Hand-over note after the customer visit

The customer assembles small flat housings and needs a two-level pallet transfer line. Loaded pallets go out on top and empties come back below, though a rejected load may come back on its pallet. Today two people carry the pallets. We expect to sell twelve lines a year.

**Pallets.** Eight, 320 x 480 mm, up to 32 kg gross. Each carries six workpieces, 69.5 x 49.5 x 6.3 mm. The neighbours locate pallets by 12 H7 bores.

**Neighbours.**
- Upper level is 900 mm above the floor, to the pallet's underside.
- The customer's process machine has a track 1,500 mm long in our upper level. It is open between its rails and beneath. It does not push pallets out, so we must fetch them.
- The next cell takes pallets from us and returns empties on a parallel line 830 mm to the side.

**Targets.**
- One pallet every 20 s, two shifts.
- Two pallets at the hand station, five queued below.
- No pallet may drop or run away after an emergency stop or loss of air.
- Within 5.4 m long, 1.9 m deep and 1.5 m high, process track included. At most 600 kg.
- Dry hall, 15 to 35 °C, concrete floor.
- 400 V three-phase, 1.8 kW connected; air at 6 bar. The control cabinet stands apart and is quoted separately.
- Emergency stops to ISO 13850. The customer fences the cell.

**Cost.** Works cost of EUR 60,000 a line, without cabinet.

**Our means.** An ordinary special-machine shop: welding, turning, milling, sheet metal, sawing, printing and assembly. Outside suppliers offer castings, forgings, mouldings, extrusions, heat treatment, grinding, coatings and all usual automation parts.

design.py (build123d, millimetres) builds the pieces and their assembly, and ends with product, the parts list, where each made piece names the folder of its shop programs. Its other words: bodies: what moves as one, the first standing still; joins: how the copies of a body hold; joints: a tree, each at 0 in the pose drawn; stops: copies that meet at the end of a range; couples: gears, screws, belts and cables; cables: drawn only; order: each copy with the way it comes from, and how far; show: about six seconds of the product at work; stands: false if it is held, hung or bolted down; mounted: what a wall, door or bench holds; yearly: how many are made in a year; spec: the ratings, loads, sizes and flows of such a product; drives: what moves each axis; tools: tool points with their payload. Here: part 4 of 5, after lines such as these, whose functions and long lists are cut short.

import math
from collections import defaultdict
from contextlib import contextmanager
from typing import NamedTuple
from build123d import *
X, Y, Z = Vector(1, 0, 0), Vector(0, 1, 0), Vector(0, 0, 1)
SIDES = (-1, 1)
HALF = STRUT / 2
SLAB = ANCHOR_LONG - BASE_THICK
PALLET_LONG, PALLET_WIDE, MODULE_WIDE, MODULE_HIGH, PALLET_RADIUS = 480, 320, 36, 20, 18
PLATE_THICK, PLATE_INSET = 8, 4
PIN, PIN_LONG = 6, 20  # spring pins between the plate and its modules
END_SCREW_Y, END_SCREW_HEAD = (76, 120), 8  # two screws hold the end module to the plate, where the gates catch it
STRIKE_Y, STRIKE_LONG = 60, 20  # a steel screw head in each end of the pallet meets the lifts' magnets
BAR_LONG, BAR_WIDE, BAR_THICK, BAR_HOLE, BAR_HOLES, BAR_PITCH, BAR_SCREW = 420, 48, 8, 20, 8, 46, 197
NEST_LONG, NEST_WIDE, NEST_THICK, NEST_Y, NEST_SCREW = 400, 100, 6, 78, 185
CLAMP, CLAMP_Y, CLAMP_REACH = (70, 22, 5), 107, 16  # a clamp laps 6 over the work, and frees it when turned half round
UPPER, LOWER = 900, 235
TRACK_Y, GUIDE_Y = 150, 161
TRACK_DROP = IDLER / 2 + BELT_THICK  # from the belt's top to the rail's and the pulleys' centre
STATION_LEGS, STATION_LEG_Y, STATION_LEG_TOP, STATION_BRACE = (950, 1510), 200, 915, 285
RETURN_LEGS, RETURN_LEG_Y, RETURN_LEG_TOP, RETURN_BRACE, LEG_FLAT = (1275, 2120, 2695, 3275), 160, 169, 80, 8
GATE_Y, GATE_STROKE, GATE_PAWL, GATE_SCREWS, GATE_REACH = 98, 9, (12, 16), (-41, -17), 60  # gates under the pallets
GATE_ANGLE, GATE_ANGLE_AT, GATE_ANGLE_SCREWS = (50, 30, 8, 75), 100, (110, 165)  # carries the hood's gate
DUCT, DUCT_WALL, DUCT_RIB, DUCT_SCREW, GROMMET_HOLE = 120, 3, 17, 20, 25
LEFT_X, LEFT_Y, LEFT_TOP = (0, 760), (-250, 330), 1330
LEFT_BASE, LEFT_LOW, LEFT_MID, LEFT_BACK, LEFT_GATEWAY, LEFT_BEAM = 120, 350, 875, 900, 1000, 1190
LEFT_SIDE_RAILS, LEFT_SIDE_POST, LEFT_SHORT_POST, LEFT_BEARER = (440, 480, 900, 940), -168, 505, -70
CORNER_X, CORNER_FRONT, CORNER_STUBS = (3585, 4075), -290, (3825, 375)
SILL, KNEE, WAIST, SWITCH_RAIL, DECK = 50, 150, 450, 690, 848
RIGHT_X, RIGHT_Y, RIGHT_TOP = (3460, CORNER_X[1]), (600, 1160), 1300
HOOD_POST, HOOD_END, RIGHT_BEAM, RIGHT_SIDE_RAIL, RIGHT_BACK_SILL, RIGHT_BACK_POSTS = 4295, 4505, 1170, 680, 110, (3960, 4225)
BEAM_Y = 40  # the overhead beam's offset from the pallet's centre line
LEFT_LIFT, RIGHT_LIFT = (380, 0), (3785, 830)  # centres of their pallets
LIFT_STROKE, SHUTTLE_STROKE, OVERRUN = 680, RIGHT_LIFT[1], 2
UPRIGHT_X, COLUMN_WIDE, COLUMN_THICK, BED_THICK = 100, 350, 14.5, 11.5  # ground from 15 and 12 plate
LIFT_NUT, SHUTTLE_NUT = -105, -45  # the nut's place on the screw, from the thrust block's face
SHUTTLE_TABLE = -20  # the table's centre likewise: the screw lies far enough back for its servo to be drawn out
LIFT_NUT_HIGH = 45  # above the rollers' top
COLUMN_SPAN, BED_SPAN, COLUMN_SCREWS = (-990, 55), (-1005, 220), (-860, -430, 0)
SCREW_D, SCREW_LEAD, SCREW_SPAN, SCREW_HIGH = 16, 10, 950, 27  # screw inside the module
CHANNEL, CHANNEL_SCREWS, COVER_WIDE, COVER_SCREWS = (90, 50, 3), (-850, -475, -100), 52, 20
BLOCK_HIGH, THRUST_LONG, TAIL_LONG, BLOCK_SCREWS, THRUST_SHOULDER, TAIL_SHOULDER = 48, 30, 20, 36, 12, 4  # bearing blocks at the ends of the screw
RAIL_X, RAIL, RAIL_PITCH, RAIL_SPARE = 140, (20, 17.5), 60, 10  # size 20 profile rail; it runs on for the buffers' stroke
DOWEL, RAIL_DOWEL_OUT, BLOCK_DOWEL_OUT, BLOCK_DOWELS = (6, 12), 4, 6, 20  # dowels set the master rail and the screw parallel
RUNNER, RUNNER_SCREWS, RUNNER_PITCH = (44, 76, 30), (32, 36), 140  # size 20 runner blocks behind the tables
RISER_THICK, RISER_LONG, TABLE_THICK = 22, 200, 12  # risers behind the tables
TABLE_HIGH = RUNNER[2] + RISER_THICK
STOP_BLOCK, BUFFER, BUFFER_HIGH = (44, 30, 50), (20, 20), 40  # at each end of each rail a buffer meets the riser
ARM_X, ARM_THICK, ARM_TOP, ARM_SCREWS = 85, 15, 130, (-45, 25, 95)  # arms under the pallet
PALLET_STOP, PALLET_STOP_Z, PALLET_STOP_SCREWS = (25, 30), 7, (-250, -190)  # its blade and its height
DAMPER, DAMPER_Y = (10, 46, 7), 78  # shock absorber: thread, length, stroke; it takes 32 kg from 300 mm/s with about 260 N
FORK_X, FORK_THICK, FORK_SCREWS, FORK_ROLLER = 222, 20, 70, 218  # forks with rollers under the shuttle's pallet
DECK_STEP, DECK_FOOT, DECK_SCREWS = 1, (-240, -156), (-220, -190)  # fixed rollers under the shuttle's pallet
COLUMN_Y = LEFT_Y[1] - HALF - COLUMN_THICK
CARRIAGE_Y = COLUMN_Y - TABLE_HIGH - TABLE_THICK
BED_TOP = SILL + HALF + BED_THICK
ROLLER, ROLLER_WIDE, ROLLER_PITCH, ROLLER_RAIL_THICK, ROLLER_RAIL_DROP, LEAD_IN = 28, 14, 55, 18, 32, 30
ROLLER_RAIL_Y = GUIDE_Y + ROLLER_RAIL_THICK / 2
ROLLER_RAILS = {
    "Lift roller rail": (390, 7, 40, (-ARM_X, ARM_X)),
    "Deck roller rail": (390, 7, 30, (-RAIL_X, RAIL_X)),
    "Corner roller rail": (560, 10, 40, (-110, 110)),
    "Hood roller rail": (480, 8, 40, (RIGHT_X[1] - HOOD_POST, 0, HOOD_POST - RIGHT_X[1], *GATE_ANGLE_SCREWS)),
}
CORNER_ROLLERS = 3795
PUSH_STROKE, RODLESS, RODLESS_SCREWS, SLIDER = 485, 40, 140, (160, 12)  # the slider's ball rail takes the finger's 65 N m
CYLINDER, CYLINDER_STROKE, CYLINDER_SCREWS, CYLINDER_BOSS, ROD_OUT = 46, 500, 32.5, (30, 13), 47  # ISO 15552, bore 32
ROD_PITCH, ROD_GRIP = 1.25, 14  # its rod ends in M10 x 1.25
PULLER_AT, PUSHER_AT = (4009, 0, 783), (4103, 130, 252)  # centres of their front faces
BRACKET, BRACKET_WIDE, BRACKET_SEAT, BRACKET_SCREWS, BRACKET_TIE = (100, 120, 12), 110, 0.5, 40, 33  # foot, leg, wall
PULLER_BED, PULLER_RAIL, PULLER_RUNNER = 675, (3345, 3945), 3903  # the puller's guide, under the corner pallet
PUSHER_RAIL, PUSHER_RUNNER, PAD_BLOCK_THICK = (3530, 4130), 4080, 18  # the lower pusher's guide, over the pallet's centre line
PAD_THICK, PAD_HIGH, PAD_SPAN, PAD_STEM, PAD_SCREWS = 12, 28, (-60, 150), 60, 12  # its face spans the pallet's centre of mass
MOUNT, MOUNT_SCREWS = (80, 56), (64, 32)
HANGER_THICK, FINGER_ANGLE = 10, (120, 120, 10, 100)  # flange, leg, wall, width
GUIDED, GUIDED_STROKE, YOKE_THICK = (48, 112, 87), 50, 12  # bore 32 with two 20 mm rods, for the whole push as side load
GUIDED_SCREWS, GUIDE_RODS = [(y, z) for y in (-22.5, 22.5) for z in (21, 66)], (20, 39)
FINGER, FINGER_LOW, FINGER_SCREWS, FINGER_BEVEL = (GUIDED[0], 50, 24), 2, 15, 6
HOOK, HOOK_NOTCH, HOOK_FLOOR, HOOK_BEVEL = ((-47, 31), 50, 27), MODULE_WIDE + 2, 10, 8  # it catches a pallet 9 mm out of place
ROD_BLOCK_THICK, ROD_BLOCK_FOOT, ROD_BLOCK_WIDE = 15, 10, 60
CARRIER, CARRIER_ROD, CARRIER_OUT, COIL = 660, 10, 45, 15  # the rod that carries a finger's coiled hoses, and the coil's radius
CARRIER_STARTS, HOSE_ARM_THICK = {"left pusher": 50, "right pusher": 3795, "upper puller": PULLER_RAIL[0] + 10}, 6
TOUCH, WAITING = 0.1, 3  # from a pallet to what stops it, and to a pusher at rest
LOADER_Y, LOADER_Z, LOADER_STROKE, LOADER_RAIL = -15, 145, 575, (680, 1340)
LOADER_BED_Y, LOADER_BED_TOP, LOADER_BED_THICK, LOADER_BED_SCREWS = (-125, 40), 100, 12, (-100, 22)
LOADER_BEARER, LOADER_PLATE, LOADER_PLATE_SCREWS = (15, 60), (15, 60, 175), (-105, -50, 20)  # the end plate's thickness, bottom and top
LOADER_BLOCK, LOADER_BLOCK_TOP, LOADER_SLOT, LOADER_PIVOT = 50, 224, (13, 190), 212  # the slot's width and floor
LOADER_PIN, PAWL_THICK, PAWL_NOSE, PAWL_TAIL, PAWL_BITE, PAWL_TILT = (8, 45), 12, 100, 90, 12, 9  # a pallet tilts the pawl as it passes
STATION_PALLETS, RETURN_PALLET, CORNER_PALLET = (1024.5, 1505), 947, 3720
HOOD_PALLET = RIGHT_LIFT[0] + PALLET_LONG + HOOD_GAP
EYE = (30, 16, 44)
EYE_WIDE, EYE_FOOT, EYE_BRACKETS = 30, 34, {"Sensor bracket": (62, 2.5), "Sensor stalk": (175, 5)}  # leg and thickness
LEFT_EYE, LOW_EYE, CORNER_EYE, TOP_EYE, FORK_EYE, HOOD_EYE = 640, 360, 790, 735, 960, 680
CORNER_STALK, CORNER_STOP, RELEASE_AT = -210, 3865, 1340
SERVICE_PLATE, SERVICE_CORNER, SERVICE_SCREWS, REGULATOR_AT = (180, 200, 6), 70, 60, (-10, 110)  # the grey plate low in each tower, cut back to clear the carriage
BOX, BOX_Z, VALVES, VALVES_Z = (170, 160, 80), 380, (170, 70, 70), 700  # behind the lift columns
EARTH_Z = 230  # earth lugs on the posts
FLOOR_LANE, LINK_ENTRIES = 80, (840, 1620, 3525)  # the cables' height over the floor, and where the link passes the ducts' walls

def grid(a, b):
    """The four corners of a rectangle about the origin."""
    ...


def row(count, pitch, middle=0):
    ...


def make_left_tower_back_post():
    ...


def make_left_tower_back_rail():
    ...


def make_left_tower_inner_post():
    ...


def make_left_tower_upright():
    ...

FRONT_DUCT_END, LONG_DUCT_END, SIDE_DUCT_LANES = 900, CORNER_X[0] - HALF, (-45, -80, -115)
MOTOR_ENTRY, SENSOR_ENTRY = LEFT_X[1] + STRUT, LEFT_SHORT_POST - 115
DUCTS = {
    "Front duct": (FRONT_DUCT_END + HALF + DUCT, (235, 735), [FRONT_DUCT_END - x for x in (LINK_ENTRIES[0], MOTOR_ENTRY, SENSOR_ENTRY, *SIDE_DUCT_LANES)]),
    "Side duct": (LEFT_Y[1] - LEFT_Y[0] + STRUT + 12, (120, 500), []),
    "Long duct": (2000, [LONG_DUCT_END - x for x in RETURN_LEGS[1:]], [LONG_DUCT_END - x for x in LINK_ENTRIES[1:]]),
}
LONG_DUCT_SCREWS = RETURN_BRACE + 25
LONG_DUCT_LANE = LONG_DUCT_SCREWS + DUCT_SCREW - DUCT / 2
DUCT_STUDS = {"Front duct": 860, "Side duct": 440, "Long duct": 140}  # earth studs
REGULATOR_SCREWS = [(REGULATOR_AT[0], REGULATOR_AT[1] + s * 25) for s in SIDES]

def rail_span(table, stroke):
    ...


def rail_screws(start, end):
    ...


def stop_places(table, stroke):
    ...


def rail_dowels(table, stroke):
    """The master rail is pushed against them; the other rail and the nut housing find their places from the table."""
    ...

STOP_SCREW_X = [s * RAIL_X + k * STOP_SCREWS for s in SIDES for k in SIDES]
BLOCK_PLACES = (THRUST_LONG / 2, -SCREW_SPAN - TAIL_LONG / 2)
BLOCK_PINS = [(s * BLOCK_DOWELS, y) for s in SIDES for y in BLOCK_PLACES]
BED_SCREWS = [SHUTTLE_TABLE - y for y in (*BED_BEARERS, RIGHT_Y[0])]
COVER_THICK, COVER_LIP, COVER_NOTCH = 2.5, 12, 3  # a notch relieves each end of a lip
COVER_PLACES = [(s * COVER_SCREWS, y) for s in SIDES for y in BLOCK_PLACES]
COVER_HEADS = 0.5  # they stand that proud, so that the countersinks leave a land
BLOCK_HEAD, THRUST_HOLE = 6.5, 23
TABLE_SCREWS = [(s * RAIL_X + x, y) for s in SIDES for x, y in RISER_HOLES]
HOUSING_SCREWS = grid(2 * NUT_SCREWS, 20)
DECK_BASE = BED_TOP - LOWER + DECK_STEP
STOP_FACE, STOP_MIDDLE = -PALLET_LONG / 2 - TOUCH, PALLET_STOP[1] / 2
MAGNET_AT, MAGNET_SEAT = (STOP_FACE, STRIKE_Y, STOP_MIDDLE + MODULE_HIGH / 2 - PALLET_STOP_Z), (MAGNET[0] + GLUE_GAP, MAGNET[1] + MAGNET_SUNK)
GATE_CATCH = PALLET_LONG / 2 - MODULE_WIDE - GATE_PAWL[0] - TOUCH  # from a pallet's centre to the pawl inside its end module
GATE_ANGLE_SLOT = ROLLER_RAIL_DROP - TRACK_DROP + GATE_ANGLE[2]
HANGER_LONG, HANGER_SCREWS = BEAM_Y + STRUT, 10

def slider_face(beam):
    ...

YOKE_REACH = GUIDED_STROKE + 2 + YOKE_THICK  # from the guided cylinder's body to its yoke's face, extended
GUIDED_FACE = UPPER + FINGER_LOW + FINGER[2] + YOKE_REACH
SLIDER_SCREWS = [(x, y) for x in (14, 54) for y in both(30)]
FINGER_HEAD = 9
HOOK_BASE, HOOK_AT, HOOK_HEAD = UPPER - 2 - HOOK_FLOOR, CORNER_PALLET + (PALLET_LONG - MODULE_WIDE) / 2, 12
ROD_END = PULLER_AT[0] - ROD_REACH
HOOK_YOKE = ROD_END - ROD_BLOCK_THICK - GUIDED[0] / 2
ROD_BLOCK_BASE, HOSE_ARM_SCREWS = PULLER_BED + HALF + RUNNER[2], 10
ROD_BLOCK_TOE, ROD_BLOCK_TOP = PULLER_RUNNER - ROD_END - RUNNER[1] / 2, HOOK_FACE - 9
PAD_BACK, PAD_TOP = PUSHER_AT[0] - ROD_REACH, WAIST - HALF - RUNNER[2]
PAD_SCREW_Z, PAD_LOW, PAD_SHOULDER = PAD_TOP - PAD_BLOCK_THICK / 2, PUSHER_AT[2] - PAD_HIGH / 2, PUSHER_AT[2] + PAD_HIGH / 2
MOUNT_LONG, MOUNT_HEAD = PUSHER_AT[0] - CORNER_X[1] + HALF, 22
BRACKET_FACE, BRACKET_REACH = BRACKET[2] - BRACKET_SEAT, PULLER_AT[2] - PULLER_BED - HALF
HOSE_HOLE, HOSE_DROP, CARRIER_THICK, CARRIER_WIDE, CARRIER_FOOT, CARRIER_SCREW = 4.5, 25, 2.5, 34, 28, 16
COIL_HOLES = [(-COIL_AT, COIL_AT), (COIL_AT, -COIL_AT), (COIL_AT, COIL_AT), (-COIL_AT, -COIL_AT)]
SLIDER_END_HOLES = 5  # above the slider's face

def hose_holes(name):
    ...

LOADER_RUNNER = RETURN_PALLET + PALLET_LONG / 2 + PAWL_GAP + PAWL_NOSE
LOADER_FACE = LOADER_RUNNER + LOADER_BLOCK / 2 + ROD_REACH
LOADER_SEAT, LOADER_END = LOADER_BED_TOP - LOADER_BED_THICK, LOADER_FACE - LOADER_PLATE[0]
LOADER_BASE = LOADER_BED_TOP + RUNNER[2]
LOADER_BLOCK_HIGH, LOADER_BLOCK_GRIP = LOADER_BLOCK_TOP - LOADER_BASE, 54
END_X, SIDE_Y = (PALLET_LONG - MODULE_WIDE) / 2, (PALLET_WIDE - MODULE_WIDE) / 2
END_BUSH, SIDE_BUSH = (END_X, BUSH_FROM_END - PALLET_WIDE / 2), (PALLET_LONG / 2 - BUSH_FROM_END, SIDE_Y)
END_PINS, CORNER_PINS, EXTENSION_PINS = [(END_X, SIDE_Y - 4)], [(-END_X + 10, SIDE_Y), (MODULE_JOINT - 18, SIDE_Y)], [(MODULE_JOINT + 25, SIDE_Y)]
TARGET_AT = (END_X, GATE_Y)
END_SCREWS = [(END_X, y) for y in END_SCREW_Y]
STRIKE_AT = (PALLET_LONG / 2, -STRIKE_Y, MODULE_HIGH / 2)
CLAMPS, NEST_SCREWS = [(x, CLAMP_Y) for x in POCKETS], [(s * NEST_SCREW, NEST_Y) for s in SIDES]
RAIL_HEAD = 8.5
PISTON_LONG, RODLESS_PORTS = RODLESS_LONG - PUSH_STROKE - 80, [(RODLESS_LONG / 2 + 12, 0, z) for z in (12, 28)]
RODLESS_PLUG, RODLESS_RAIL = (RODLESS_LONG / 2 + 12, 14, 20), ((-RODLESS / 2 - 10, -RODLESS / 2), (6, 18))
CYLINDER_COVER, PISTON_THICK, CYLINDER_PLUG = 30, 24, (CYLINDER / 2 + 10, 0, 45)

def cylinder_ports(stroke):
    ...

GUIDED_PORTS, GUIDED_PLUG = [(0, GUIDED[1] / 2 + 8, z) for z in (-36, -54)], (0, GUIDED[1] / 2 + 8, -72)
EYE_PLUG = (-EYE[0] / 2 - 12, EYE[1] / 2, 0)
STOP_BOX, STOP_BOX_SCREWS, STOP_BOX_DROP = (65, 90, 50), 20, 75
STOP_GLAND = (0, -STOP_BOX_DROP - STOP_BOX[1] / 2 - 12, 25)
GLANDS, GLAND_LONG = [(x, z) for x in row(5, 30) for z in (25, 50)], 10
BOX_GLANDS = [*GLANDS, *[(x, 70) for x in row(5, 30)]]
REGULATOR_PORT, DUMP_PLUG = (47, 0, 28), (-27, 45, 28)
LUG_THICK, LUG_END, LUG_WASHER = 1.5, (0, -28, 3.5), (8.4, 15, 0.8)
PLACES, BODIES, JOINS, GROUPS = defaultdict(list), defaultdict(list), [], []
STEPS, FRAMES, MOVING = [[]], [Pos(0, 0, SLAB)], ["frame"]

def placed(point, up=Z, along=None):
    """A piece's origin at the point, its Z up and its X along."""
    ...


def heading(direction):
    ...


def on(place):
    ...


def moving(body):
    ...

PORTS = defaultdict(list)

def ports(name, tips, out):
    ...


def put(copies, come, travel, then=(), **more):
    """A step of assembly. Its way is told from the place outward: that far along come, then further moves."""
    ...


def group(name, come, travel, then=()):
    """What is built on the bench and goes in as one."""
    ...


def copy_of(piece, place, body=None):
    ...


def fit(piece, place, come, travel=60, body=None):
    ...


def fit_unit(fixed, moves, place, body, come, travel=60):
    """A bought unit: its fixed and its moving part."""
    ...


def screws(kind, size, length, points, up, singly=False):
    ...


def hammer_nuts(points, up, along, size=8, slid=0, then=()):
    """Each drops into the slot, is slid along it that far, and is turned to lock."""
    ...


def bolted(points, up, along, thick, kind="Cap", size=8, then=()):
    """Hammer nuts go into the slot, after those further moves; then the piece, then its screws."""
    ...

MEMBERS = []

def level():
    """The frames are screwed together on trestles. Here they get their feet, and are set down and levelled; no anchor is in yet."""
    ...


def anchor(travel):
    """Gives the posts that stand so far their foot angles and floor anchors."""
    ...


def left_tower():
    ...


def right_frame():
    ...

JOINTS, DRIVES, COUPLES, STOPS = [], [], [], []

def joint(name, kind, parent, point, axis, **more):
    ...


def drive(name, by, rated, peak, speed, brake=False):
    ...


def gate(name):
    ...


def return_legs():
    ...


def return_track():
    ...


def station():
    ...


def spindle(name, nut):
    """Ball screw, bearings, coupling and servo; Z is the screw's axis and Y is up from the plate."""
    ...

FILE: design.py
def screw_module(name, base, rail_name, nut, table, stroke):
    """What stands on the base, up to the risers. Gives the copies that meet at the stroke's ends."""
    for places, out in ((rail_dowels(table, stroke), RAIL_DOWEL_OUT), (BLOCK_PINS, BLOCK_DOWEL_OUT)):
        JOINS.extend([fit("Dowel 6x12", Pos(x, y, out - DOWEL[1]), Z, 30), base, "press"] for x, y in places)
    for side in SIDES:
        fit(rail_name, Pos(side * RAIL_X, 0, 0), Z)
        screws("Cap", 5, 20, [(side * RAIL_X, y, RAIL[1] - RAIL_HEAD) for y in rail_screws(*rail_span(table, stroke))], Z)
        for s in SIDES:
            fit("Runner block", Pos(side * RAIL_X, table + s * RUNNER_PITCH / 2, 0), Y, 240, name)
        buffers = []
        for y, toward in zip(stop_places(table, stroke), (Y, -Y)):
            with group("stop", Z, 60):
                fit("Stop block", placed((side * RAIL_X - toward.Y * STOP_BLOCK[0] / 2, y, STOP_BLOCK[2] / 2), X * toward.Y, toward), Z)
                buffers.append(fit("Buffer", placed(Vector(side * RAIL_X, y, BUFFER_HIGH) + toward * STOP_BLOCK[1] / 2, toward), toward, 30))
    screws("Countersunk", 6, 60, [(x, y, STOP_BLOCK[2]) for x in STOP_SCREW_X for y in stop_places(table, stroke)], Z)
    fit("Screw channel", placed((0, 0, 0), -Y, X), Z)
    screws("Button", 5, 12, [(0, y, CHANNEL[2]) for y in CHANNEL_SCREWS], Z)
    with group("spindle", Z, 80), on(placed((0, 0, SCREW_HIGH), Y, -X)):
        spindle(name, nut)
    screws("Cap", 6, 50, [(s * BLOCK_SCREWS, y, BLOCK_HIGH - BLOCK_HEAD) for s in SIDES for y in BLOCK_PLACES], Z)
    fit("Screw cover", Pos(0, 0, BLOCK_HIGH), Z)
    screws("Countersunk", 4, 10, [(x, y, BLOCK_HIGH + COVER_THICK + COVER_HEADS) for x, y in COVER_PLACES], Z)
    risers = [copy_of("Riser", Pos(s * RAIL_X, table, RUNNER[2]), name) for s in SIDES]
    put(risers, Z, 60)
    return [(risers[-1], buffer) for buffer in buffers]


def table_screws(nut, table):
    top = TABLE_HIGH + TABLE_THICK
    screws("Cap", 5, 40, [(x, table + y, top) for x, y in TABLE_SCREWS], Z)
    screws("Cap", 6, 25, [(x, nut + y, top) for x, y in HOUSING_SCREWS], Z)


def rollers(name, side, in_slots=(), roller="Roller"):
    """One roller rail along X, beside a pallet whose underside's centre is the origin."""
    _, count, high, places = ROLLER_RAILS[name]
    seats = [Vector(x, side * ROLLER_RAIL_Y, -ROLLER_RAIL_DROP) for x in places]
    if in_slots:
        seats = seats[: in_slots[0]]
        hammer_nuts(seats, Z, in_slots[1], 6)
    with group("roller rail", Z, 60):
        fit(name, placed((0, side * GUIDE_Y, -ROLLER_RAIL_DROP), side * X, side * Y), Z)
        put([copy_of(roller, placed((x, side * GUIDE_Y, -ROLLER / 2), -side * Y)) for x in row(count, ROLLER_PITCH)], -side * Y, 30)
    screws("Countersunk", 6, high + 10, [seat + Z * high for seat in seats], Z)


def lift(which, centre, way_in):
    """The column is lowered through the tower's top; the carriage comes in from the side."""
    name = f"{which} lift"
    base = placed((centre[0], centre[1] + COLUMN_Y, UPPER + LIFT_NUT_HIGH - LIFT_NUT), -Y, X)
    with on(base):
        with bolted([(s * UPRIGHT_X, y, -COLUMN_THICK) for s in SIDES for y in COLUMN_SCREWS], Z, Y, COLUMN_THICK), group("lift column", Z, 60, [Y * LEFT_TOP]):
            ends = screw_module(name, fit("Column plate", Pos(0, 0, -COLUMN_THICK), Z), "Lift guide rail", LIFT_NUT, LIFT_NUT, LIFT_STROKE)
    with moving(name):
        with group("carriage", -Y, 30, way_in), on(Pos(*centre, UPPER)):
            fit("Carriage plate", placed((0, CARRIAGE_Y + TABLE_THICK, LIFT_NUT_HIGH), -Y, X), -Y)
            put([copy_of("Lift arm", placed((s * ARM_X - ARM_THICK / 2, 0, 0), X, Y)) for s in SIDES], -Y, 60)
            screws("Cap", 8, 25, [(s * ARM_X, CARRIAGE_Y + TABLE_THICK, z) for s in SIDES for z in ARM_SCREWS], Y)
            with on(Pos(0, 0, PALLET_STOP_Z - STOP_MIDDLE)):
                stop = fit("Pallet stop", Location(), -Y)
                JOINS.append([fit("Magnet", placed(Vector(MAGNET_AT) - X * MAGNET_SEAT[1], X), X, 20), stop, "glue"])
                fit("Shock absorber", placed((STOP_FACE, DAMPER_Y, STOP_MIDDLE), X), -X)
            screws("Cap", 8, 30, [(x, CARRIAGE_Y + TABLE_THICK, PALLET_STOP_Z) for x in PALLET_STOP_SCREWS], Y)
        with on(base):
            table_screws(LIFT_NUT, LIFT_NUT)
        with on(Pos(*centre, UPPER)):
            for side in SIDES:
                rollers("Lift roller rail", side)
    limits = [-LIFT_STROKE - OVERRUN, OVERRUN]
    joint(name, "slide", "frame", (centre[0], centre[1] + COLUMN_Y - SCREW_HIGH, UPPER), Z, range=limits)
    STOPS.extend({"joint": name, "at": at, "between": list(pair)} for at, pair in zip(limits, ends))


def shuttle():
    name, x = "side transfer", RIGHT_LIFT[0]
    with on(placed((x, SHUTTLE_TABLE, BED_TOP), Z, -X)):
        with bolted([(s * UPRIGHT_X, y, -BED_THICK) for s in SIDES for y in BED_SCREWS], Z, X, BED_THICK), group("shuttle bed", Z, 30):
            ends = screw_module(name, fit("Shuttle bed", Pos(0, 0, -BED_THICK), Z), "Shuttle guide rail", SHUTTLE_NUT, SHUTTLE_TABLE, SHUTTLE_STROKE)
            with moving(name):
                with group("shuttle table", Z, 60), on(Pos(0, SHUTTLE_TABLE, 0)):
                    fit("Shuttle table", Pos(0, 0, TABLE_HIGH), Z)
                    put([copy_of("Shuttle fork", placed((s * (FORK_X - FORK_THICK / 2), 0, LOWER - BED_TOP), s * X, s * Y)) for s in SIDES], Z, 60)
                    screws("Cap", 8, 25, [(u, v, TABLE_HIGH) for u, v in grid(2 * FORK_X, 2 * FORK_SCREWS)], -Z)
                    for side in SIDES:
                        put([copy_of("Drag roller", placed((s * FORK_ROLLER, side * GUIDE_Y, LOWER - BED_TOP - ROLLER / 2), -side * Y)) for s in SIDES], -side * Y, 30)
                table_screws(SHUTTLE_NUT, SHUTTLE_TABLE)
            with on(placed((0, SHUTTLE_TABLE, LOWER - DECK_STEP - BED_TOP), Z, -X)):
                put([copy_of("Deck arm", placed((s * RAIL_X - ARM_THICK / 2, 0, 0), X, Y)) for s in SIDES], Z, 150)
                screws("Cap", 8, 25, [(s * RAIL_X, y, DECK_BASE - BED_THICK) for s in SIDES for y in DECK_SCREWS], -Z)
                for side in SIDES:
                    rollers("Deck roller rail", side)
    limits = [-OVERRUN, SHUTTLE_STROKE + OVERRUN]
    joint(name, "slide", "frame", (x, 0, BED_TOP + SCREW_HIGH), Y, range=limits)
    STOPS.extend({"joint": name, "at": at, "between": list(pair)} for at, pair in zip(limits[::-1], ends))


# ---- pushers

AIR = 0.6  # N/mm2


def thrust(bore, rod_d=0):
    return round(AIR * math.pi * (bore**2 - rod_d**2) / 4)


def finger_cylinder(name, parent, place):
    """A guided cylinder, screwed to what lies on its -X side."""
    with on(place):
        with on(Rot(0, 0, 0 if heading(Y)[1] > 0 else 180)):  # its fittings face the back
            unit = [copy_of("Guided cylinder", Location()), copy_of("Guided yoke", Location(), name)]
            ports(name, [*GUIDED_PORTS, GUIDED_PLUG], Y)
        put(unit, X, 30)
        screws("Cap", 6, 60, [(GUIDED[0] / 2, y, -z) for y, z in GUIDED_SCREWS], X)
        joint(name, "slide", parent, (0, 0, 0), Z, range=[-GUIDED_STROKE, 0])
    drive(name, unit, thrust(32, 16), thrust(32), 200)


def hose_carrier(name, y, z, up, way_in=()):
    """On the back of a beam, whose face is at y; the hose arm reaches it along up."""
    start = CARRIER_STARTS[name]
    ends = [(Vector(start, y, z), -X), (Vector(start + CARRIER, y, z), X)]
    with bolted([heel + out * CARRIER_SCREW for heel, out in ends], Y, X, CARRIER_THICK), group("hose carrier", Y, 70, way_in):
        fit("Carrier rod", placed((start, y + CARRIER_OUT, z), X), Y)
        for heel, out in ends:
            fit("Carrier bracket", placed(heel, Y, out), out)
            screws("Button", 5, 12, [heel + Y * CARRIER_OUT + out * CARRIER_THICK], out)
    ports(f"{name} bracket", [(start + CARRIER * (up.Z < 0), y + CARRIER_OUT + u, z + v * up.Z) for u, v in COIL_HOLES[:3]], -X * up.Z)


def fit_hose_arm(name, piece, seat, out, up):
    """Seat lies between its screws, on a face that looks along out; the arm reaches to the back and along up."""
    facing = Y.cross(up)
    with on(placed(Vector(seat) + (out - facing) * HOSE_ARM_THICK / 2, facing, Y)):
        fit(piece, Location(), Z * out.dot(facing), 30)
        ports(f"{name} arm", [(u, v, HOSE_ARM_THICK / 2) for u, v in hose_holes(piece)], Z)
    screws("Cap", 4, 12, [Vector(seat) + out * HOSE_ARM_THICK + Y * s * HOSE_ARM_SCREWS for s in SIDES], out)


def overhead_pusher(which, face, y, way, beam, drop, way_in, carrier_in):
    """Its finger's face stands at that x and pushes along way. It comes in that far below its place."""
    name, finger = f"{which} pusher", f"{which} finger"
    top, middle = beam - HALF - HANGER_THICK, face + way.X * PUSH_STROKE / 2
    hangers = [middle + s * RODLESS_SCREWS for s in SIDES]
    with bolted([(x, y + BEAM_Y, beam - HALF) for x in hangers], -Z, X, HANGER_THICK), group("overhead pusher", -Z, drop, [way_in]):
        with on(placed((face, y, 0), Z, way)):
            slider = slider_face(beam)
            with on(Pos(PUSH_STROKE / 2, 0, top - RODLESS)):
                unit = [copy_of("Rodless cylinder", Location()), copy_of("Rodless slider", Pos(-PUSH_STROKE / 2, 0, 0), name)]
                ports(name, [*RODLESS_PORTS, RODLESS_PLUG], X)
            put(unit, Z, 60)
            joint(name, "slide", "frame", (0, 0, slider), X, range=[0, PUSH_STROKE], after={finger: -GUIDED_STROKE})
            with moving(name):
                fit("Finger angle", placed((-GUIDED[0] - FINGER_ANGLE[2], -FINGER_ANGLE[3] / 2, slider), Y, X), -Z)
                finger_cylinder(finger, name, placed((-GUIDED[0] / 2, 0, GUIDED_FACE), -Z, X))
                screws("Cap", 6, 20, [(u, v, slider - FINGER_ANGLE[2]) for u, v in SLIDER_SCREWS], -Z)
            with moving(finger):
                fit("Push finger", placed((-FINGER[0] / 2, 0, GUIDED_FACE - YOKE_REACH), -Z, X), -Z)
                screws("Cap", 6, 25, [(-FINGER[0] / 2, s * FINGER_SCREWS, UPPER + FINGER_LOW + FINGER_HEAD) for s in SIDES], -Z)
        put([copy_of("Cylinder hanger", placed((x, y - HALF, top + HANGER_THICK / 2), Y, X)) for x in hangers], Z, 30)
        screws("Cap", 6, 16, [(x + s * HANGER_SCREWS, y, top + HANGER_THICK) for x in hangers for s in SIDES], Z)
    with moving(name):
        fit_hose_arm(name, "Pusher hose arm", (face + way.X * SLIDER[0] / 2, y, slider + SLIDER_END_HOLES), way, Z)
    hose_carrier(name, y + BEAM_Y + HALF, beam, Z, carrier_in)
    drive(name, unit, thrust(25), thrust(25), 300)


def long_cylinder(name, pieces=("Air cylinder", "Piston rod"), stroke=CYLINDER_STROKE):
    """The centre of its front face is the origin, and its rod leaves towards -Z."""
    unit = fit_unit(*pieces, Location(), name, Z, 80)
    fit("Floating joint", Pos(0, 0, ROD_GRIP - ROD_OUT), -Z, 40, name)
    ports(name, [*cylinder_ports(stroke), CYLINDER_PLUG], X)
    drive(name, unit, thrust(32, 12), thrust(32), 200)


def lower_pusher():
    """Its cylinder lies to one side and comes off from outside; its guide lies over the middle of the track."""
    name, inside = "lower pusher", (CORNER_X[0] + HALF, CORNER_X[1] - HALF)
    with on(placed((0, 0, WAIST - HALF), -Z, Y)):
        with bolted([(0, x, 0) for x in rail_screws(*PUSHER_RAIL) if inside[0] < x < inside[1]], Z, Y, RAIL[1] - RAIL_HEAD, size=5):
            fit("Pusher guide rail", Location(), Z, 30)
        fit("Runner block", Pos(0, PUSHER_RUNNER, 0), Y, 100, name)
    with on(placed(PUSHER_AT, X, Y)):
        with group(name, Z, 100):
            fit("Pusher mount", Pos(0, 0, -MOUNT_LONG), Z)
            long_cylinder(name)
            screws("Cap", 6, 40, [(u, v, MOUNT_HEAD - MOUNT_LONG) for u, v in grid(CYLINDER_SCREWS, CYLINDER_SCREWS)], -Z)
        screws("Cap", 6, 60, [(u, v, 0) for u, v in grid(*MOUNT_SCREWS)], Z)
        joint(name, "slide", "frame", (0, 0, -ROD_OUT), -Z, range=[0, CYLINDER_STROKE])
    with moving(name):
        fit("Pad block", placed((PAD_BACK, 0, PAD_SCREW_Z), X, Y), -Z, 30)
        screws("Cap", 5, 25, [(PUSHER_RUNNER + u, v, PAD_TOP - PAD_BLOCK_THICK) for v, u in grid(*RUNNER_SCREWS)], -Z)
        fit("Push pad", placed((PAD_BACK - PAD_THICK, 0, 0), X, Y), -X, 800)  # the floating joint's stud is turned into it
        screws("Cap", 6, 25, [(PAD_BACK - PAD_THICK, s * PAD_SCREWS, PAD_SCREW_Z) for s in SIDES], -X)


def upper_puller():
    name, seat = "upper puller", PULLER_BED + HALF
    with on(placed((0, 0, seat), Z, -Y)):
        with bolted([(0, y, 0) for y in rail_screws(*PULLER_RAIL)], Z, Y, RAIL[1] - RAIL_HEAD, size=5):
            fit("Puller guide rail", Location(), Z, 30)
        fit("Runner block", Pos(0, PULLER_RUNNER, 0), -Y, CYLINDER_STROKE + 110, name)
    with bolted([(CORNER_X[1], s * BRACKET_SCREWS, seat) for s in SIDES], Z, Y, BRACKET[2]), bolted([(CORNER_X[1] - BRACKET_TIE, 0, seat)], Z, X, BRACKET[2]):
        fit("Puller bracket", placed((PULLER_AT[0] - BRACKET_FACE, BRACKET_WIDE / 2, seat), -Y, X), Z)
    with on(placed(PULLER_AT, X, Y)):
        long_cylinder(name)
        screws("Cap", 6, 25, [(u, v, -BRACKET_FACE) for u, v in grid(CYLINDER_SCREWS, CYLINDER_SCREWS)], -Z)
    with moving(name):
        fit("Rod block", placed((ROD_END, ROD_BLOCK_WIDE / 2, ROD_BLOCK_BASE), -Y, X), -X, 30)  # the floating joint's stud is turned into it
        screws("Countersunk", 5, 16, [(PULLER_RUNNER + u, v, ROD_BLOCK_BASE + ROD_BLOCK_FOOT) for v, u in grid(*RUNNER_SCREWS)], Z)
        finger_cylinder("puller hook", name, placed((HOOK_YOKE, 0, HOOK_BASE - YOKE_REACH), Z, -X))
        fit_hose_arm(name, "Puller hose arm", (ROD_END + ROD_BLOCK_TOE, 0, ROD_BLOCK_BASE + ROD_BLOCK_FOOT / 2), -X, -Z)
    with moving("puller hook"):
        fit("Pull hook", Pos(HOOK_AT, 0, HOOK_BASE), Z)
        screws("Cap", 6, 25, [(HOOK_YOKE, s * FINGER_SCREWS, HOOK_BASE + HOOK[2] - HOOK_HEAD) for s in SIDES], Z)
    hose_carrier(name, HALF, PULLER_BED, -Z)
    joint(name, "slide", "frame", (ROD_END, *PULLER_AT[1:]), -X, range=[0, CYLINDER_STROKE], after={"puller hook": -GUIDED_STROKE})


def loader_slide():
    """It goes on to its bed before the track is laid over it."""
    name, track = "loader", placed((0, LOADER_Y, LOADER_BED_TOP), Z, -Y)
    with on(track):
        fit("Loader guide rail", Location(), Z, 150)
        screws("Cap", 5, 20, [(0, x, RAIL[1] - RAIL_HEAD) for x in rail_screws(*LOADER_RAIL)], Z)
    fit("Loader end plate", placed((LOADER_END, 0, 0), X, Y), X)
    screws("Cap", 6, 30, [(LOADER_FACE, y, LOADER_SEAT + LOADER_BED_THICK / 2) for y in LOADER_PLATE_SCREWS], X)
    with on(placed((LOADER_FACE, LOADER_Y, LOADER_Z), X, Y)):
        long_cylinder(name, ("Loader cylinder", "Loader rod"), LOADER_STROKE)
        screws("Cap", 6, 30, [(u, v, -LOADER_PLATE[0]) for u, v in grid(CYLINDER_SCREWS, CYLINDER_SCREWS)], -Z)
    fit("Runner block", track * Pos(0, LOADER_RUNNER, 0), -X, LOADER_STROKE + 100, name)


def loader():
    """It keeps behind the waiting pallet as that runs off the belts, and holds it against the lift's stop."""
    name, pivot = "loader", Vector(LOADER_RUNNER, LOADER_Y, LOADER_PIVOT)
    with moving(name):
        with group("loader block", -X, 30, [Z * 150]):  # the floating joint's stud is turned into it
            head = fit("Loader block", Pos(LOADER_RUNNER, LOADER_Y, LOADER_BASE), Z)
            pawl = fit("Loader pawl", placed(pivot + Y * PAWL_THICK / 2, -Y, X), Z, body="loader pawl")
            JOINS.append([fit("Dowel 8x45", placed(pivot - Y * LOADER_PIN[1] / 2, Y), -Y), head, "press"])
        screws("Cap", 5, 60, [(LOADER_RUNNER + u, LOADER_Y + v, LOADER_BASE + LOADER_BLOCK_GRIP) for v, u in grid(*RUNNER_SCREWS)], Z)
    joint(name, "slide", "frame", (LOADER_FACE, LOADER_Y, LOADER_Z), -X, range=[0, LOADER_STROKE])
    joint("loader pawl", "hinge", name, pivot, -Y, range=[0, PAWL_TILT], holds_by="load")
    STOPS.extend({"joint": "loader pawl", "at": at, "between": [pawl, head]} for at in (0, PAWL_TILT))


def fixed_rollers():
    """Their plain bearings hold a waiting pallet on a slope of 3 degrees. A gate stops the hood's pallet short of the shaft."""
    for side in SIDES:
        with on(Pos(CORNER_ROLLERS, 0, UPPER)):
            rollers("Corner roller rail", side, (2, X), "Drag roller")
        with on(Pos(HOOD_POST, RIGHT_LIFT[1], UPPER)):
            rollers("Hood roller rail", side, (2, Y), "Drag roller")
    with on(Pos(0, RIGHT_LIFT[1] + TRACK_Y - HALF, UPPER - TRACK_DROP)):
        fit("Gate angle", placed((HOOD_POST + GATE_ANGLE_AT, 0, -GATE_ANGLE_SLOT), X, Y), -Z, 40)
        with on(Pos(HOOD_PALLET + GATE_CATCH, 0, 0)):
            gate("hood gate")
            screws("Cap", 8, 70, [(u, -GATE_REACH, 0) for u in GATE_SCREWS], -Y, True)
    top = UPPER - ROLLER_RAIL_DROP + ROLLER_RAILS["Hood roller rail"][2]
    screws("Countersunk", 6, 50, [(HOOD_POST + x, RIGHT_LIFT[1] + ROLLER_RAIL_Y, top) for x in GATE_ANGLE_SCREWS], Z)


# ---- ducts, sensors and services


def earth_lug(name):
    """On z = 0, with its lead towards -Y."""
    fit("Toothed washer", Location(), Z, 20)
    fit("Earth lug", Pos(0, 0, LUG_WASHER[2]), Z, 20)
    ports(f"{name} earth", [Z * LUG_WASHER[2] + LUG_END], -Y)


def frame_earth(name, point, out):
    with bolted([point], out, Z, LUG_WASHER[2] + LUG_THICK), on(placed(point, out, Z.cross(out))):
        earth_lug(name)


def duct(name, start, out, along, slot, lead):
    """Start is where its screws' line begins on the struts' face; out points away from them. Its earth wire leaves against lead."""
    length, places, holes = DUCTS[name]
    place, stud = placed(Vector(start) - Z * (DUCT / 2 - DUCT_SCREW), along, out), DUCT_STUDS[name]
    with bolted([Vector(start) + along * z for z in places], out, slot, DUCT_WALL, "Button"), group("duct", out, 30):
        trough = fit(name, place, out, 30)
        with on(place * placed((DUCT_WALL, 0, stud), X, Y * lead.dot(along))):
            screws("Button", 8, 16, [(0, 0, -DUCT_WALL)], -Z)
            earth_lug(name)
            fit("Nut M8", Pos(0, 0, LUG_WASHER[2] + LUG_THICK), Z, 130)
    for z in holes:
        fit("Grommet", place * placed((0, 0, z), X), out, 130)
    if not holes:  # its cables leave round the end of its wall
        JOINS.append([fit("Edge guard", place * Pos(0, 0, length), along, 30), trough, "clamp"])
    JOINS.append([fit(f"{name} lid", place, out, 30), trough, "snap"])


def light_sensor(bracket, point, up, slot, hand, target, then=()):
    """The bracket swivels on its screw, to either hand, and the sensor on the bracket's leg, until the beam meets the target."""
    (leg, thick), point, target = EYE_BRACKETS[bracket], Vector(point), Vector(target)
    sight, offset = (target - point) - up * (target - point).dot(up), HALF + EYE[1] / 2
    toward = sight.normalized().rotate(Axis((0, 0, 0), up), hand * math.degrees(math.acos(offset / sight.length)))
    pivot = point + toward * HALF + up * (leg - EYE[2] / 2)
    beam = (target - pivot - toward * EYE[1] / 2).normalized()
    with bolted([point], up, slot, thick, then=then), group("light sensor", up, 30, then):
        fit(bracket, placed(point + toward * HALF, up, -toward), up)
        with on(placed(pivot, beam.cross(toward), beam)):
            fit("Light sensor", Location(), Y, 30)
            ports("light sensors", [EYE_PLUG], -X)
        screws("Button", 5, 10 if thick < 4 else 12, [pivot - toward * thick], -toward)


def light_sensors():
    """Each measures its distance to a pallet that stands in its place, and so tells it from one that stands short."""
    nose, tail, plate_top = LEFT_LIFT[0] - PALLET_LONG / 2, LEFT_LIFT[0] + PALLET_LONG / 2, MODULE_HIGH + PLATE_THICK
    rim, module = PALLET_WIDE / 2 - 15, MODULE_HIGH / 2 + 3
    # the left lift: a pallet at the top, one across the gap to the station, and one seated at the bottom
    light_sensor("Sensor bracket", (LEFT_X[0], -HALF, LEFT_SIDE_RAILS[3] + HALF), Z, Y, 1, (nose, -SIDE_Y + 5, UPPER + module))
    light_sensor("Sensor bracket", (LEFT_EYE, LEFT_Y[0], LEFT_MID + HALF), Z, X, 1, (tail + 7, -PALLET_WIDE / 2, UPPER + module))
    light_sensor("Sensor stalk", (LEFT_X[1], LEFT_Y[0] + HALF, LOW_EYE), Y, Z, 1, (tail, -GATE_Y, LOWER + module), [Z * 150, -X * 120])
    # the corner: its upper rollers, and the shuttle below
    light_sensor("Sensor stalk", (CORNER_X[0], CORNER_STALK, DECK + HALF), Z, Y, 1, (CORNER_PALLET - 60, -rim, UPPER + plate_top))
    light_sensor("Sensor bracket", (CORNER_X[1] - HALF, CORNER_FRONT, CORNER_EYE), -X, Z, -1, (RIGHT_LIFT[0] + 165, -rim, LOWER + plate_top))
    # the right lift at the top, the hood's waiting place, and the hand-over to the shuttle
    light_sensor("Sensor stalk", (RIGHT_X[1], TOP_EYE, RIGHT_TOP - HALF), -Z, Y, 1, (RIGHT_LIFT[0] + END_X, RIGHT_LIFT[1] - STRIKE_Y, UPPER + plate_top), [-X * 150])
    light_sensor("Sensor bracket", (HOOD_POST, RIGHT_Y[1] - HALF, HOOD_EYE), -Y, Z, -1, (HOOD_PALLET + PALLET_LONG / 2 - MODULE_WIDE, RIGHT_LIFT[1] - 30, UPPER + module))
    light_sensor("Sensor stalk", (RIGHT_X[0], FORK_EYE, RIGHT_SIDE_RAIL - HALF), -Z, Y, 1, (RIGHT_LIFT[0] - END_X, FORK_EYE, LOWER + plate_top))


def button_box(case, button, point, out, along):
    with bolted([Vector(point) + along * s * STOP_BOX_SCREWS for s in SIDES], out, X, 6), on(placed(point, out, along)):
        put([copy_of(case, Location()), copy_of(button, Pos(0, -STOP_BOX_DROP, STOP_BOX[2]))], Z, 30)
        ports(case, [STOP_GLAND], -Y)


def service_plate(point, out, along):
    with bolted([Vector(point) + along * s * SERVICE_SCREWS for s in SIDES], out, along, SERVICE_PLATE[2]), on(placed(point, out, along)), group("air service", Z, 90):
        fit("Service plate", Location(), Z)
        with on(placed((*REGULATOR_AT, 0), -Z, -X)):
            fit("Filter regulator", Location(), Z)
            ports("air outlets", [(-REGULATOR_PORT[0], *REGULATOR_PORT[1:])], -X)
            ports("dump valves", [DUMP_PLUG], Y)
        screws("Cap", 6, 12, [(x, y, SERVICE_PLATE[2]) for x, y in REGULATOR_SCREWS], Z)


def services():
    duct("Side duct", (LEFT_X[0] - HALF, LEFT_Y[0] - HALF, LEFT_BASE), -X, Y, Y, Y)
    duct("Front duct", (FRONT_DUCT_END, LEFT_Y[0] - HALF, LEFT_BASE), -Y, -X, X, -X)
    duct("Long duct", (LONG_DUCT_END, -RETURN_LEG_Y - HALF, LONG_DUCT_SCREWS), -Y, -X, Z, X)
    for which, (x, y) in (("left", LEFT_LIFT), ("right", RIGHT_LIFT)):
        back = y + LEFT_Y[1] + HALF
        for piece, name, sizes, z, glands in (("Connector box", "box", BOX, BOX_Z, BOX_GLANDS), ("Valve terminal", "valves", VALVES, VALVES_Z, GLANDS)):
            with bolted([(x + s * UPRIGHT_X, back, z) for s in SIDES], Y, Z, 6), on(placed((x, back, z), Y, -X)):
                fit(piece, Location(), Z)
                for s, face in zip(SIDES, ("under", "over")):
                    ports(f"{face} {which} {name}", [(u, s * (sizes[1] / 2 + GLAND_LONG), v) for u, v in glands], s * Y)
        frame_earth(which, (x + UPRIGHT_X, back, EARTH_Z), Y)
    frame_earth("station", (STATION_LEGS[0], STATION_LEG_Y + HALF, EARTH_Z), Y)
    frame_earth("corner", (CORNER_X[1] + HALF, CORNER_FRONT, EARTH_Z), X)
    button_box("Emergency stop", "Stop button", (sum(STATION_LEGS) / 2, TRACK_Y + HALF, UPPER - TRACK_DROP), Y, -X)
    button_box("Emergency stop", "Stop button", (CORNER_STOP, -ROLLER_RAIL_Y - HALF, SWITCH_RAIL), -Y, X)
    button_box("Release box", "Release button", (RELEASE_AT, TRACK_Y + HALF, UPPER - TRACK_DROP), Y, -X)
    light_sensors()


# ---- pallets

FRAME_MODULES = (("End module", [END_BUSH], END_PINS), ("Corner module", [], CORNER_PINS), ("Extension module", [SIDE_BUSH], EXTENSION_PINS))
PALLETS = {}

def pallet(body, x, y, z, *then):
    """Pressed together upside down, then given its fixture."""
    top = MODULE_HIGH + PLATE_THICK
    with moving(body), group("pallet", Z, 32, then), on(Pos(x, y, z)):
        carrier = fit("Pallet plate", Pos(0, 0, MODULE_HIGH), Z)
        for turn in (0, 180):
            with on(Rot(0, 0, turn)):
                for piece, bushes, pins in FRAME_MODULES:
                    module = fit(piece, Location(), -Z, 30)
                    JOINS.extend([fit("Bushing", Pos(*at), -Z, 40), carrier, "press"] for at in bushes)
                    for at in pins:
                        pin = fit("Spring pin", Pos(*at, top - PIN_LONG), Z, 30)
                        JOINS.extend([[pin, carrier, "press"], [pin, module, "press"]])
                    if piece == "End module":
                        JOINS.append([fit("Sensor target", Pos(*TARGET_AT, 1), -Z, 20), module, "press"])
                        screws("Countersunk", 6, STRIKE_LONG, [STRIKE_AT], X)
                        screws("Cap", 6, 20, [(u, v, END_SCREW_HEAD) for u, v in END_SCREWS], -Z)
                fit("Fixture nest", Pos(0, NEST_Y, top), Z, 30)
                screws("Button", 5, 12, [(u, v, top + NEST_THICK) for u, v in NEST_SCREWS], Z)
                for piece, z in (("Fixture clamp", top + NEST_THICK), ("Thumb screw", top + NEST_THICK + CLAMP[2])):
                    put([copy_of(piece, Pos(u, v, z)) for u, v in CLAMPS], Z, 30)
        fit("Fixture bar", Pos(0, 0, top), Z, 30)
        screws("Button", 5, 16, [(s * BAR_SCREW, 0, top + BAR_THICK) for s in SIDES], Z)
    PALLETS[body] = (x, y, z)


def pallets():
    pallet("left lift pallet", *LEFT_LIFT, UPPER)
    pallet("queued pallet", STATION_PALLETS[0], 0, UPPER)
    pallet("station pallet", STATION_PALLETS[1], 0, UPPER)
    pallet("return pallet", RETURN_PALLET, 0, LOWER)
    pallet("corner pallet", CORNER_PALLET, 0, UPPER)
    pallet("shuttle pallet", RIGHT_LIFT[0], 0, LOWER, -X * 1000, Z * 200)
    pallet("hood pallet", HOOD_PALLET, RIGHT_LIFT[1], UPPER)
    pallet("right lift pallet", *RIGHT_LIFT, UPPER)


left_tower()
right_frame()
return_legs()
level()
anchor(220)
lift("left", LEFT_LIFT, [Z * 70, -Y * 600])
lift("right", RIGHT_LIFT, [-Z * 480, -X * 700])
return_track()
loader()
station()
anchor(100)
fixed_rollers()
lower_pusher()
upper_puller()
overhead_pusher("left", LEFT_LIFT[0] - PALLET_LONG / 2 - WAITING, LEFT_LIFT[1], X, LEFT_BEAM, 3, -Y * 400, [])
overhead_pusher("right", HOOD_PALLET + PALLET_LONG / 2 + WAITING, RIGHT_LIFT[1], -X, RIGHT_BEAM, 10, X * 700, [-Z * 60, X * 800])
services()
pallets()


def settle_struts():
    """Struts of one name are one piece: each copy is turned so that the piece's holes lie where its joints want them."""
    pieces = {}
    for strut in MEMBERS:
        index = int(strut.copy.rpartition("-")[2]) - 1
        for end, outward in strut.ends():
            for quarter in range(4):
                place = placed(end, -outward, Y if outward.X else X) * Rot(0, 0, 90 * quarter)
                local = lambda point: Vector(*[round(v, 2) + 0 for v in (place.inverse() * Pos(point)).position])
                bores = sorted((b._replace(at=local(b.at), along=local(b.at + b.along) - local(b.at)) for b in strut.bores), key=lambda b: tuple(b.at)[::-1])
                if pieces.setdefault(strut.name, (strut.length, bores)) == (strut.length, bores) and index is not None:
                    PLACES[strut.name][index], index = FRAMES[0] * place, None
        assert index is None, f"{strut.copy} differs from the first of its name"
    return pieces


STRUTS = settle_struts()


# ---------------------------------------------------------------- cables and hoses

CABLES = []
POWER, ENCODER, SIGNAL, LINK = (8, "black rubber"), (6, "black rubber"), (4, "black rubber"), (10, "black rubber")
AIR_MAIN, HOSE, THIN_HOSE = (8, "#22303f plastic"), (6, "#22303f plastic"), (4, "#22303f plastic")
EARTH = (5, "#6f8a1e rubber")
BEND, STUB = 5, 20  # radius, in diameters; and the straight length out of a plug


def to(**coordinates):
    return coordinates


def rounded(body, start, moves, radius):
    """The points and headings of a run of straight moves with round bends."""
    corners = [Vector(start)]
    for move in moves:
        corner = Vector(*[move.get(axis, value) for axis, value in zip("xyz", corners[-1])])
        corners += [corner] if corner != corners[-1] else []
    legs = [b - a for a, b in zip(corners, corners[1:])]
    room = [leg.length if k in (0, len(legs) - 1) else leg.length / 2 for k, leg in enumerate(legs)]
    points = [(corners[0], legs[0])]
    for k, (corner, into, out) in enumerate(zip(corners[1:], legs, legs[1:])):
        reach = min(radius, room[k], room[k + 1])
        points += [(corner - into.normalized() * reach, into), (corner + out.normalized() * reach, out)]
    points.append((corners[-1], legs[-1]))
    points = [point for point, last in zip(points, [None, *points]) if last is None or point[0] != last[0]]
    return [[body, *[[round(v, 2) + 0 for v in vector] for vector in (at + Z * SLAB, way.normalized())]] for at, way in points]


def lay(kind, start, moves, end, lane=(), carried=()):
    """From a unit to its gland behind the lift; lane is where it climbs and the height at which it crosses to the gland."""
    stub = [to(**dict(zip("xyz", start.at + start.out * STUB)))] if max(map(abs, start.out)) < 1 else []
    moves = [*stub, *moves, to(y=end.at.Y), *([to(x=lane[0]), to(z=lane[1])] if lane else []), to(x=end.at.X), to(z=end.at.Z)]
    CABLES.append({"d": kind[0], "finish": kind[1], "through": [*carried, *rounded("frame", start.at, moves, BEND * kind[0])]})


def lay_coiled(kind, slide, finger, k, moves, end, lane=()):
    """From a finger's cylinder through its hose arm, then round the carrier rod to the bracket. The coil is drawn straight."""
    port, hole, bracket = (PORTS[name][k] for name in (finger, f"{slide} arm", f"{slide} bracket"))
    way = bracket.out.X
    ride = [to(y=port.at.Y + 16 + 10 * k), to(x=hole.at.X - way * STUB), to(y=hole.at.Y, z=hole.at.Z), to(x=hole.at.X + way * HOSE_ARM_THICK)]
    lay(kind, bracket._replace(at=bracket.at - bracket.out * CARRIER_THICK), moves, end, lane, rounded(slide, port.at, ride, BEND * kind[0]))


def climb(centre, k, to_valves=False):
    """Lanes lie side by side behind the lift's column: from 0 up on its left, from -1 down on its right."""
    side, k = (-1, k) if k >= 0 else (1, -1 - k)
    return centre[0] + side * (125 + 10 * k), (VALVES_Z - 75 - 5 * k) if to_valves else (BOX_Z + 125 + 7 * k)


def wire_tower(which, centre, way, coil_ends):
    """What both towers have alike: the lift's servo, the valves' bus, the earth bond and the overhead pusher."""
    x, y = centre
    box, valves, rodless = PORTS[f"over {which} box"], PORTS[f"over {which} valves"], PORTS[f"{which} pusher"]
    for kind, plug, gland, lane in zip((POWER, ENCODER), PORTS[f"{which} lift"], (box[9], box[8]), (climb(centre, 2), climb(centre, 1))):
        lay(kind, plug, [to(x=lane[0])], gland, lane)
    lay(ENCODER, PORTS[f"under {which} valves"][4], [], box[4])
    lay(EARTH, PORTS[f"{which} earth"][0], [to(z=EARTH_Z - 60)], PORTS[f"under {which} box"][5])
    back = lambda k: [to(x=rodless[k].at.X + 30 + 9 * k), to(y=y + 170 + 10 * k)] if way > 0 else []
    for k in (0, 1):
        lay(HOSE, rodless[k], [*back(k), to(x=valves[k].at.X)], valves[k])
    lay(SIGNAL, rodless[2], [*back(2), to(x=x - 70)], box[5], climb(centre, 4))
    for k, (kind, end, lane) in enumerate(((THIN_HOSE, valves[4], ()), (THIN_HOSE, valves[5], ()), (SIGNAL, box[14], climb(centre, 6)))):
        lay_coiled(kind, f"{which} pusher", f"{which} finger", k, [to(x=coil_ends[k])], end, lane)


def wire_left():
    eyes, upper, lower = PORTS["light sensors"], PORTS["station sensors"], PORTS["return sensors"]
    over, under, valves, feeds = (PORTS[name] for name in ("over left box", "under left box", "over left valves", "under left valves"))
    riser, rail, inside = LEFT_X[1] - 70, TRACK_Y - 10, LEFT_Y[0] + 35
    # under the station's far rail
    lay(POWER, PORTS["station belts"][0], [to(y=rail), to(x=riser)], over[6], climb(LEFT_LIFT, -1))
    for k, (box, end) in enumerate((("Emergency stop", over[7]), ("Release box", over[13]))):
        lay(SIGNAL, PORTS[box][0], [to(z=UPPER - 185), to(y=rail - 8 * k), to(x=riser - 8 * k)], end, climb(LEFT_LIFT, -2 - k))
    for k, (sensor, end) in enumerate(zip(upper, (over[2], over[3], over[10]))):
        lay(SIGNAL, sensor, [to(z=UPPER - 95 - 8 * k), to(y=rail), to(x=riser + 12)], end, climb(LEFT_LIFT, -4 - k))
    for k, gate in enumerate(("queue gate", "station gate")):
        lay(THIN_HOSE, PORTS[gate][0], [to(z=UPPER - 85), to(y=rail - 10 * k), to(x=riser + 24 + 8 * k)], valves[2 + k])
    # beside the loader, and along the tower's inner sill
    low = lambda k: [to(x=LEFT_X[1] + 28 + 8 * k), to(z=FLOOR_LANE - 8 * k)]
    for k in (0, 1):
        lay(HOSE, PORTS["loader"][k], [to(y=60 + 9 * k), *low(k)], feeds[k], climb(LEFT_LIFT, -8 - k, True))
        lay(SIGNAL, lower[k], [to(z=LOADER_Z - 8 * (k + 1)), *low(5 + k)], under[2 * k])
    lay(SIGNAL, PORTS["loader"][2], [to(y=78), *low(2)], under[1])
    lay(THIN_HOSE, PORTS["return gate"][0], [to(z=LOADER_Z), *low(3)], feeds[2], climb(LEFT_LIFT, -10, True))
    lay(THIN_HOSE, PORTS["buffer gate"][0], [to(z=LOADER_BED_TOP + 12), to(y=100), *low(4)], feeds[3], climb(LEFT_LIFT, -11, True))
    lay(EARTH, PORTS["station earth"][0], [to(z=LEFT_BASE), to(x=LEFT_X[1] + 90)], under[10])
    # in the tower
    lay(SIGNAL, eyes[0], [to(x=-30), to(z=LEFT_SIDE_RAILS[3])], over[0], climb(LEFT_LIFT, 5))
    lay(SIGNAL, eyes[1], [to(z=LEFT_MID - 35), to(y=inside), to(x=35)], over[1], climb(LEFT_LIFT, 5))
    lane = climb(LEFT_LIFT, 0, True)
    lay(AIR_MAIN, PORTS["air outlets"][0], [to(x=lane[0] - 15), to(y=feeds[9].at.Y), to(z=BOX_Z - 80), to(x=lane[0], z=BOX_Z + 50)], feeds[9], lane)
    lay(SIGNAL, PORTS["dump valves"][0], [to(z=BOX_Z - 70)], under[8], (lane[0] - 25, BOX_Z - 130))
    # through the floor ducts
    duct, (earth, power, bus) = LEFT_Y[0] - HALF - DUCT / 2, SIDE_DUCT_LANES
    lay(POWER, PORTS["return belts"][0], [to(y=-200), to(z=LOWER), to(x=MOTOR_ENTRY, z=KNEE), to(z=FLOOR_LANE), to(y=duct), to(x=power - 3)], under[12])
    lay(SIGNAL, eyes[2], [to(y=inside), to(x=SENSOR_ENTRY), to(z=FLOOR_LANE + 5), to(y=duct + 20), to(x=power + 4)], under[6])
    lay(EARTH, PORTS["Front duct earth"][0], [to(x=100), to(y=duct + 10), to(x=earth), to(y=-200), to(y=-100, z=FLOOR_LANE + 25)], under[3])
    lay(EARTH, PORTS["Side duct earth"][0], [to(y=110), to(x=earth - 15, z=FLOOR_LANE + 12)], under[13])
    link = [
        to(z=FLOOR_LANE - 10), to(x=bus), to(y=200, z=FLOOR_LANE), to(y=duct - 20), to(x=LINK_ENTRIES[0]), to(y=LOADER_BED_Y[1] + 10), to(x=LOADER_RAIL[1] - 200, z=LOADER_BED_TOP),
        to(x=LOADER_FACE + 50), to(x=LINK_ENTRIES[1], z=LONG_DUCT_LANE), to(y=-RETURN_LEG_Y - HALF - DUCT / 2), to(x=LINK_ENTRIES[2] + 3), to(y=-100), to(y=60, z=FLOOR_LANE),
    ]
    lay(LINK, under[9], link, PORTS["under right box"][9])


def wire_right():
    x, eyes, (power, encoder) = RIGHT_LIFT[0], PORTS["light sensors"], PORTS["side transfer"]
    over, under, valves, feeds = (PORTS[name] for name in ("over right box", "under right box", "over right valves", "under right valves"))
    outside, inside = CORNER_X[1] + HALF + 6, (CORNER_FRONT - ROLLER_RAIL_Y) / 2
    lay(POWER, power, [to(x=power.at.X + 40), to(z=KNEE + 40), to(y=CORNER_FRONT + 34), to(x=x + 205), to(z=FLOOR_LANE + 25)], under[0])
    lay(ENCODER, encoder, [to(x=encoder.at.X + 30), to(z=KNEE + 55), to(x=x + 222), to(z=FLOOR_LANE + 25)], under[1])
    lay(EARTH, PORTS["Long duct earth"][0], [to(x=LONG_DUCT_END - 200), to(y=-RETURN_LEG_Y - HALF - 40), to(x=LINK_ENTRIES[2] - 5), to(y=-100), to(y=60, z=FLOOR_LANE)], under[14])
    # under the deck rails, outside the posts
    deck = lambda k: [to(z=DECK - 28 - 8 * (k // 3)), to(x=outside + 8 * (k % 3))]
    lay(SIGNAL, eyes[3], [to(y=inside), *deck(0)], over[0], climb(RIGHT_LIFT, -1))
    lay(SIGNAL, eyes[4], [to(y=inside + 8), to(x=CORNER_X[1] - 30, z=DECK - 28), *deck(1)], over[1], climb(RIGHT_LIFT, -2))
    lay(SIGNAL, PORTS["Emergency stop"][1], [to(z=WAIST + 70), to(x=CORNER_X[1]), *deck(2)], over[10], climb(RIGHT_LIFT, -3))
    draw, reach, drawn = PORTS["upper puller"]
    lay(HOSE, draw, [to(y=100), to(y=ROLLER_RAIL_Y + 40, z=DECK - 36), *deck(3)], valves[2])
    lay(HOSE, reach, [to(y=75), to(x=outside + 150), to(x=outside + 60, z=DECK - 36), *deck(5)], valves[3])
    lay(SIGNAL, drawn, [to(y=100), *deck(4)], over[13], climb(RIGHT_LIFT, -4))
    for k, (kind, end, lane) in enumerate(((THIN_HOSE, valves[6], ()), (THIN_HOSE, valves[7], ()), (SIGNAL, over[2], climb(RIGHT_LIFT, -5)))):
        lay_coiled(kind, "upper puller", "puller hook", k, [to(x=CORNER_X[1] - 28 - 2.5 * k), to(y=ROLLER_RAIL_Y + 60 + 8 * k), *deck(6 + 4 * k)], end, lane)
    # between sill and knee rail, outside the posts
    knee = lambda k: [to(z=(SILL + KNEE) / 2 + 8 * (k // 2)), to(x=outside + 8 * (k % 2))]
    pull, push, pushed = PORTS["lower pusher"]
    lay(EARTH, PORTS["corner earth"][0], [to(z=KNEE + 30), to(x=outside, z=KNEE), *knee(0)], under[10])
    lay(HOSE, pull, [to(y=PUSHER_AT[1] + 80), to(z=KNEE + 40), to(x=outside, z=KNEE), *knee(2)], feeds[0], climb(RIGHT_LIFT, -7, True))
    lay(HOSE, push, [to(y=PUSHER_AT[1] + 66), to(x=outside + 70), to(y=PUSHER_AT[1] + 130), *knee(3)], feeds[1], climb(RIGHT_LIFT, -8, True))
    lay(SIGNAL, pushed, [to(y=PUSHER_AT[1] + 100), *knee(1)], under[2])
    # in the tower and the hood
    lay(SIGNAL, eyes[5], [to(z=RIGHT_TOP - 28)], over[11], climb(RIGHT_LIFT, -6))
    lay(SIGNAL, eyes[6], [to(x=HOOD_POST - 35)], over[12], climb(RIGHT_LIFT, -9))
    lay(SIGNAL, eyes[7], [to(x=RIGHT_X[0] - 30, z=RIGHT_SIDE_RAIL - 90), to(z=RIGHT_SIDE_RAIL)], over[7], climb(RIGHT_LIFT, 3))
    lay(THIN_HOSE, PORTS["hood gate"][0], [to(z=DECK - 70)], valves[9])
    lay(SIGNAL, PORTS["dump valves"][1], [to(z=BOX_Z - 125), to(x=RIGHT_X[0] + 50)], under[8])
    lay(AIR_MAIN, PORTS["air outlets"][1], [to(y=RIGHT_Y[1] - 40), to(z=BOX_Z - 80), to(x=RIGHT_X[0] + 80)], feeds[9], climb(RIGHT_LIFT, 0, True))


wire_tower("left", LEFT_LIFT, 1, row(3, 2.5, LEFT_X[0] + 25.5))
wire_tower("right", RIGHT_LIFT, -1, row(3, 5, RIGHT_LIFT[0] - 190))
wire_left()
wire_right()


def copies(piece, shape):
    return [place * shape for place in PLACES[piece]]


if __name__ == "__main__":
    assembly = Compound(children=[
        *copies("Left tower back post", make_left_tower_back_post()),  # Left tower back post
        *copies("Left tower back rail", make_left_tower_back_rail()),  # Left tower back rail
        *copies("Left tower inner post", make_left_tower_inner_post()),  # Left tower inner post
        *copies("Left tower upright", make_left_tower_upright()),  # Left tower upright
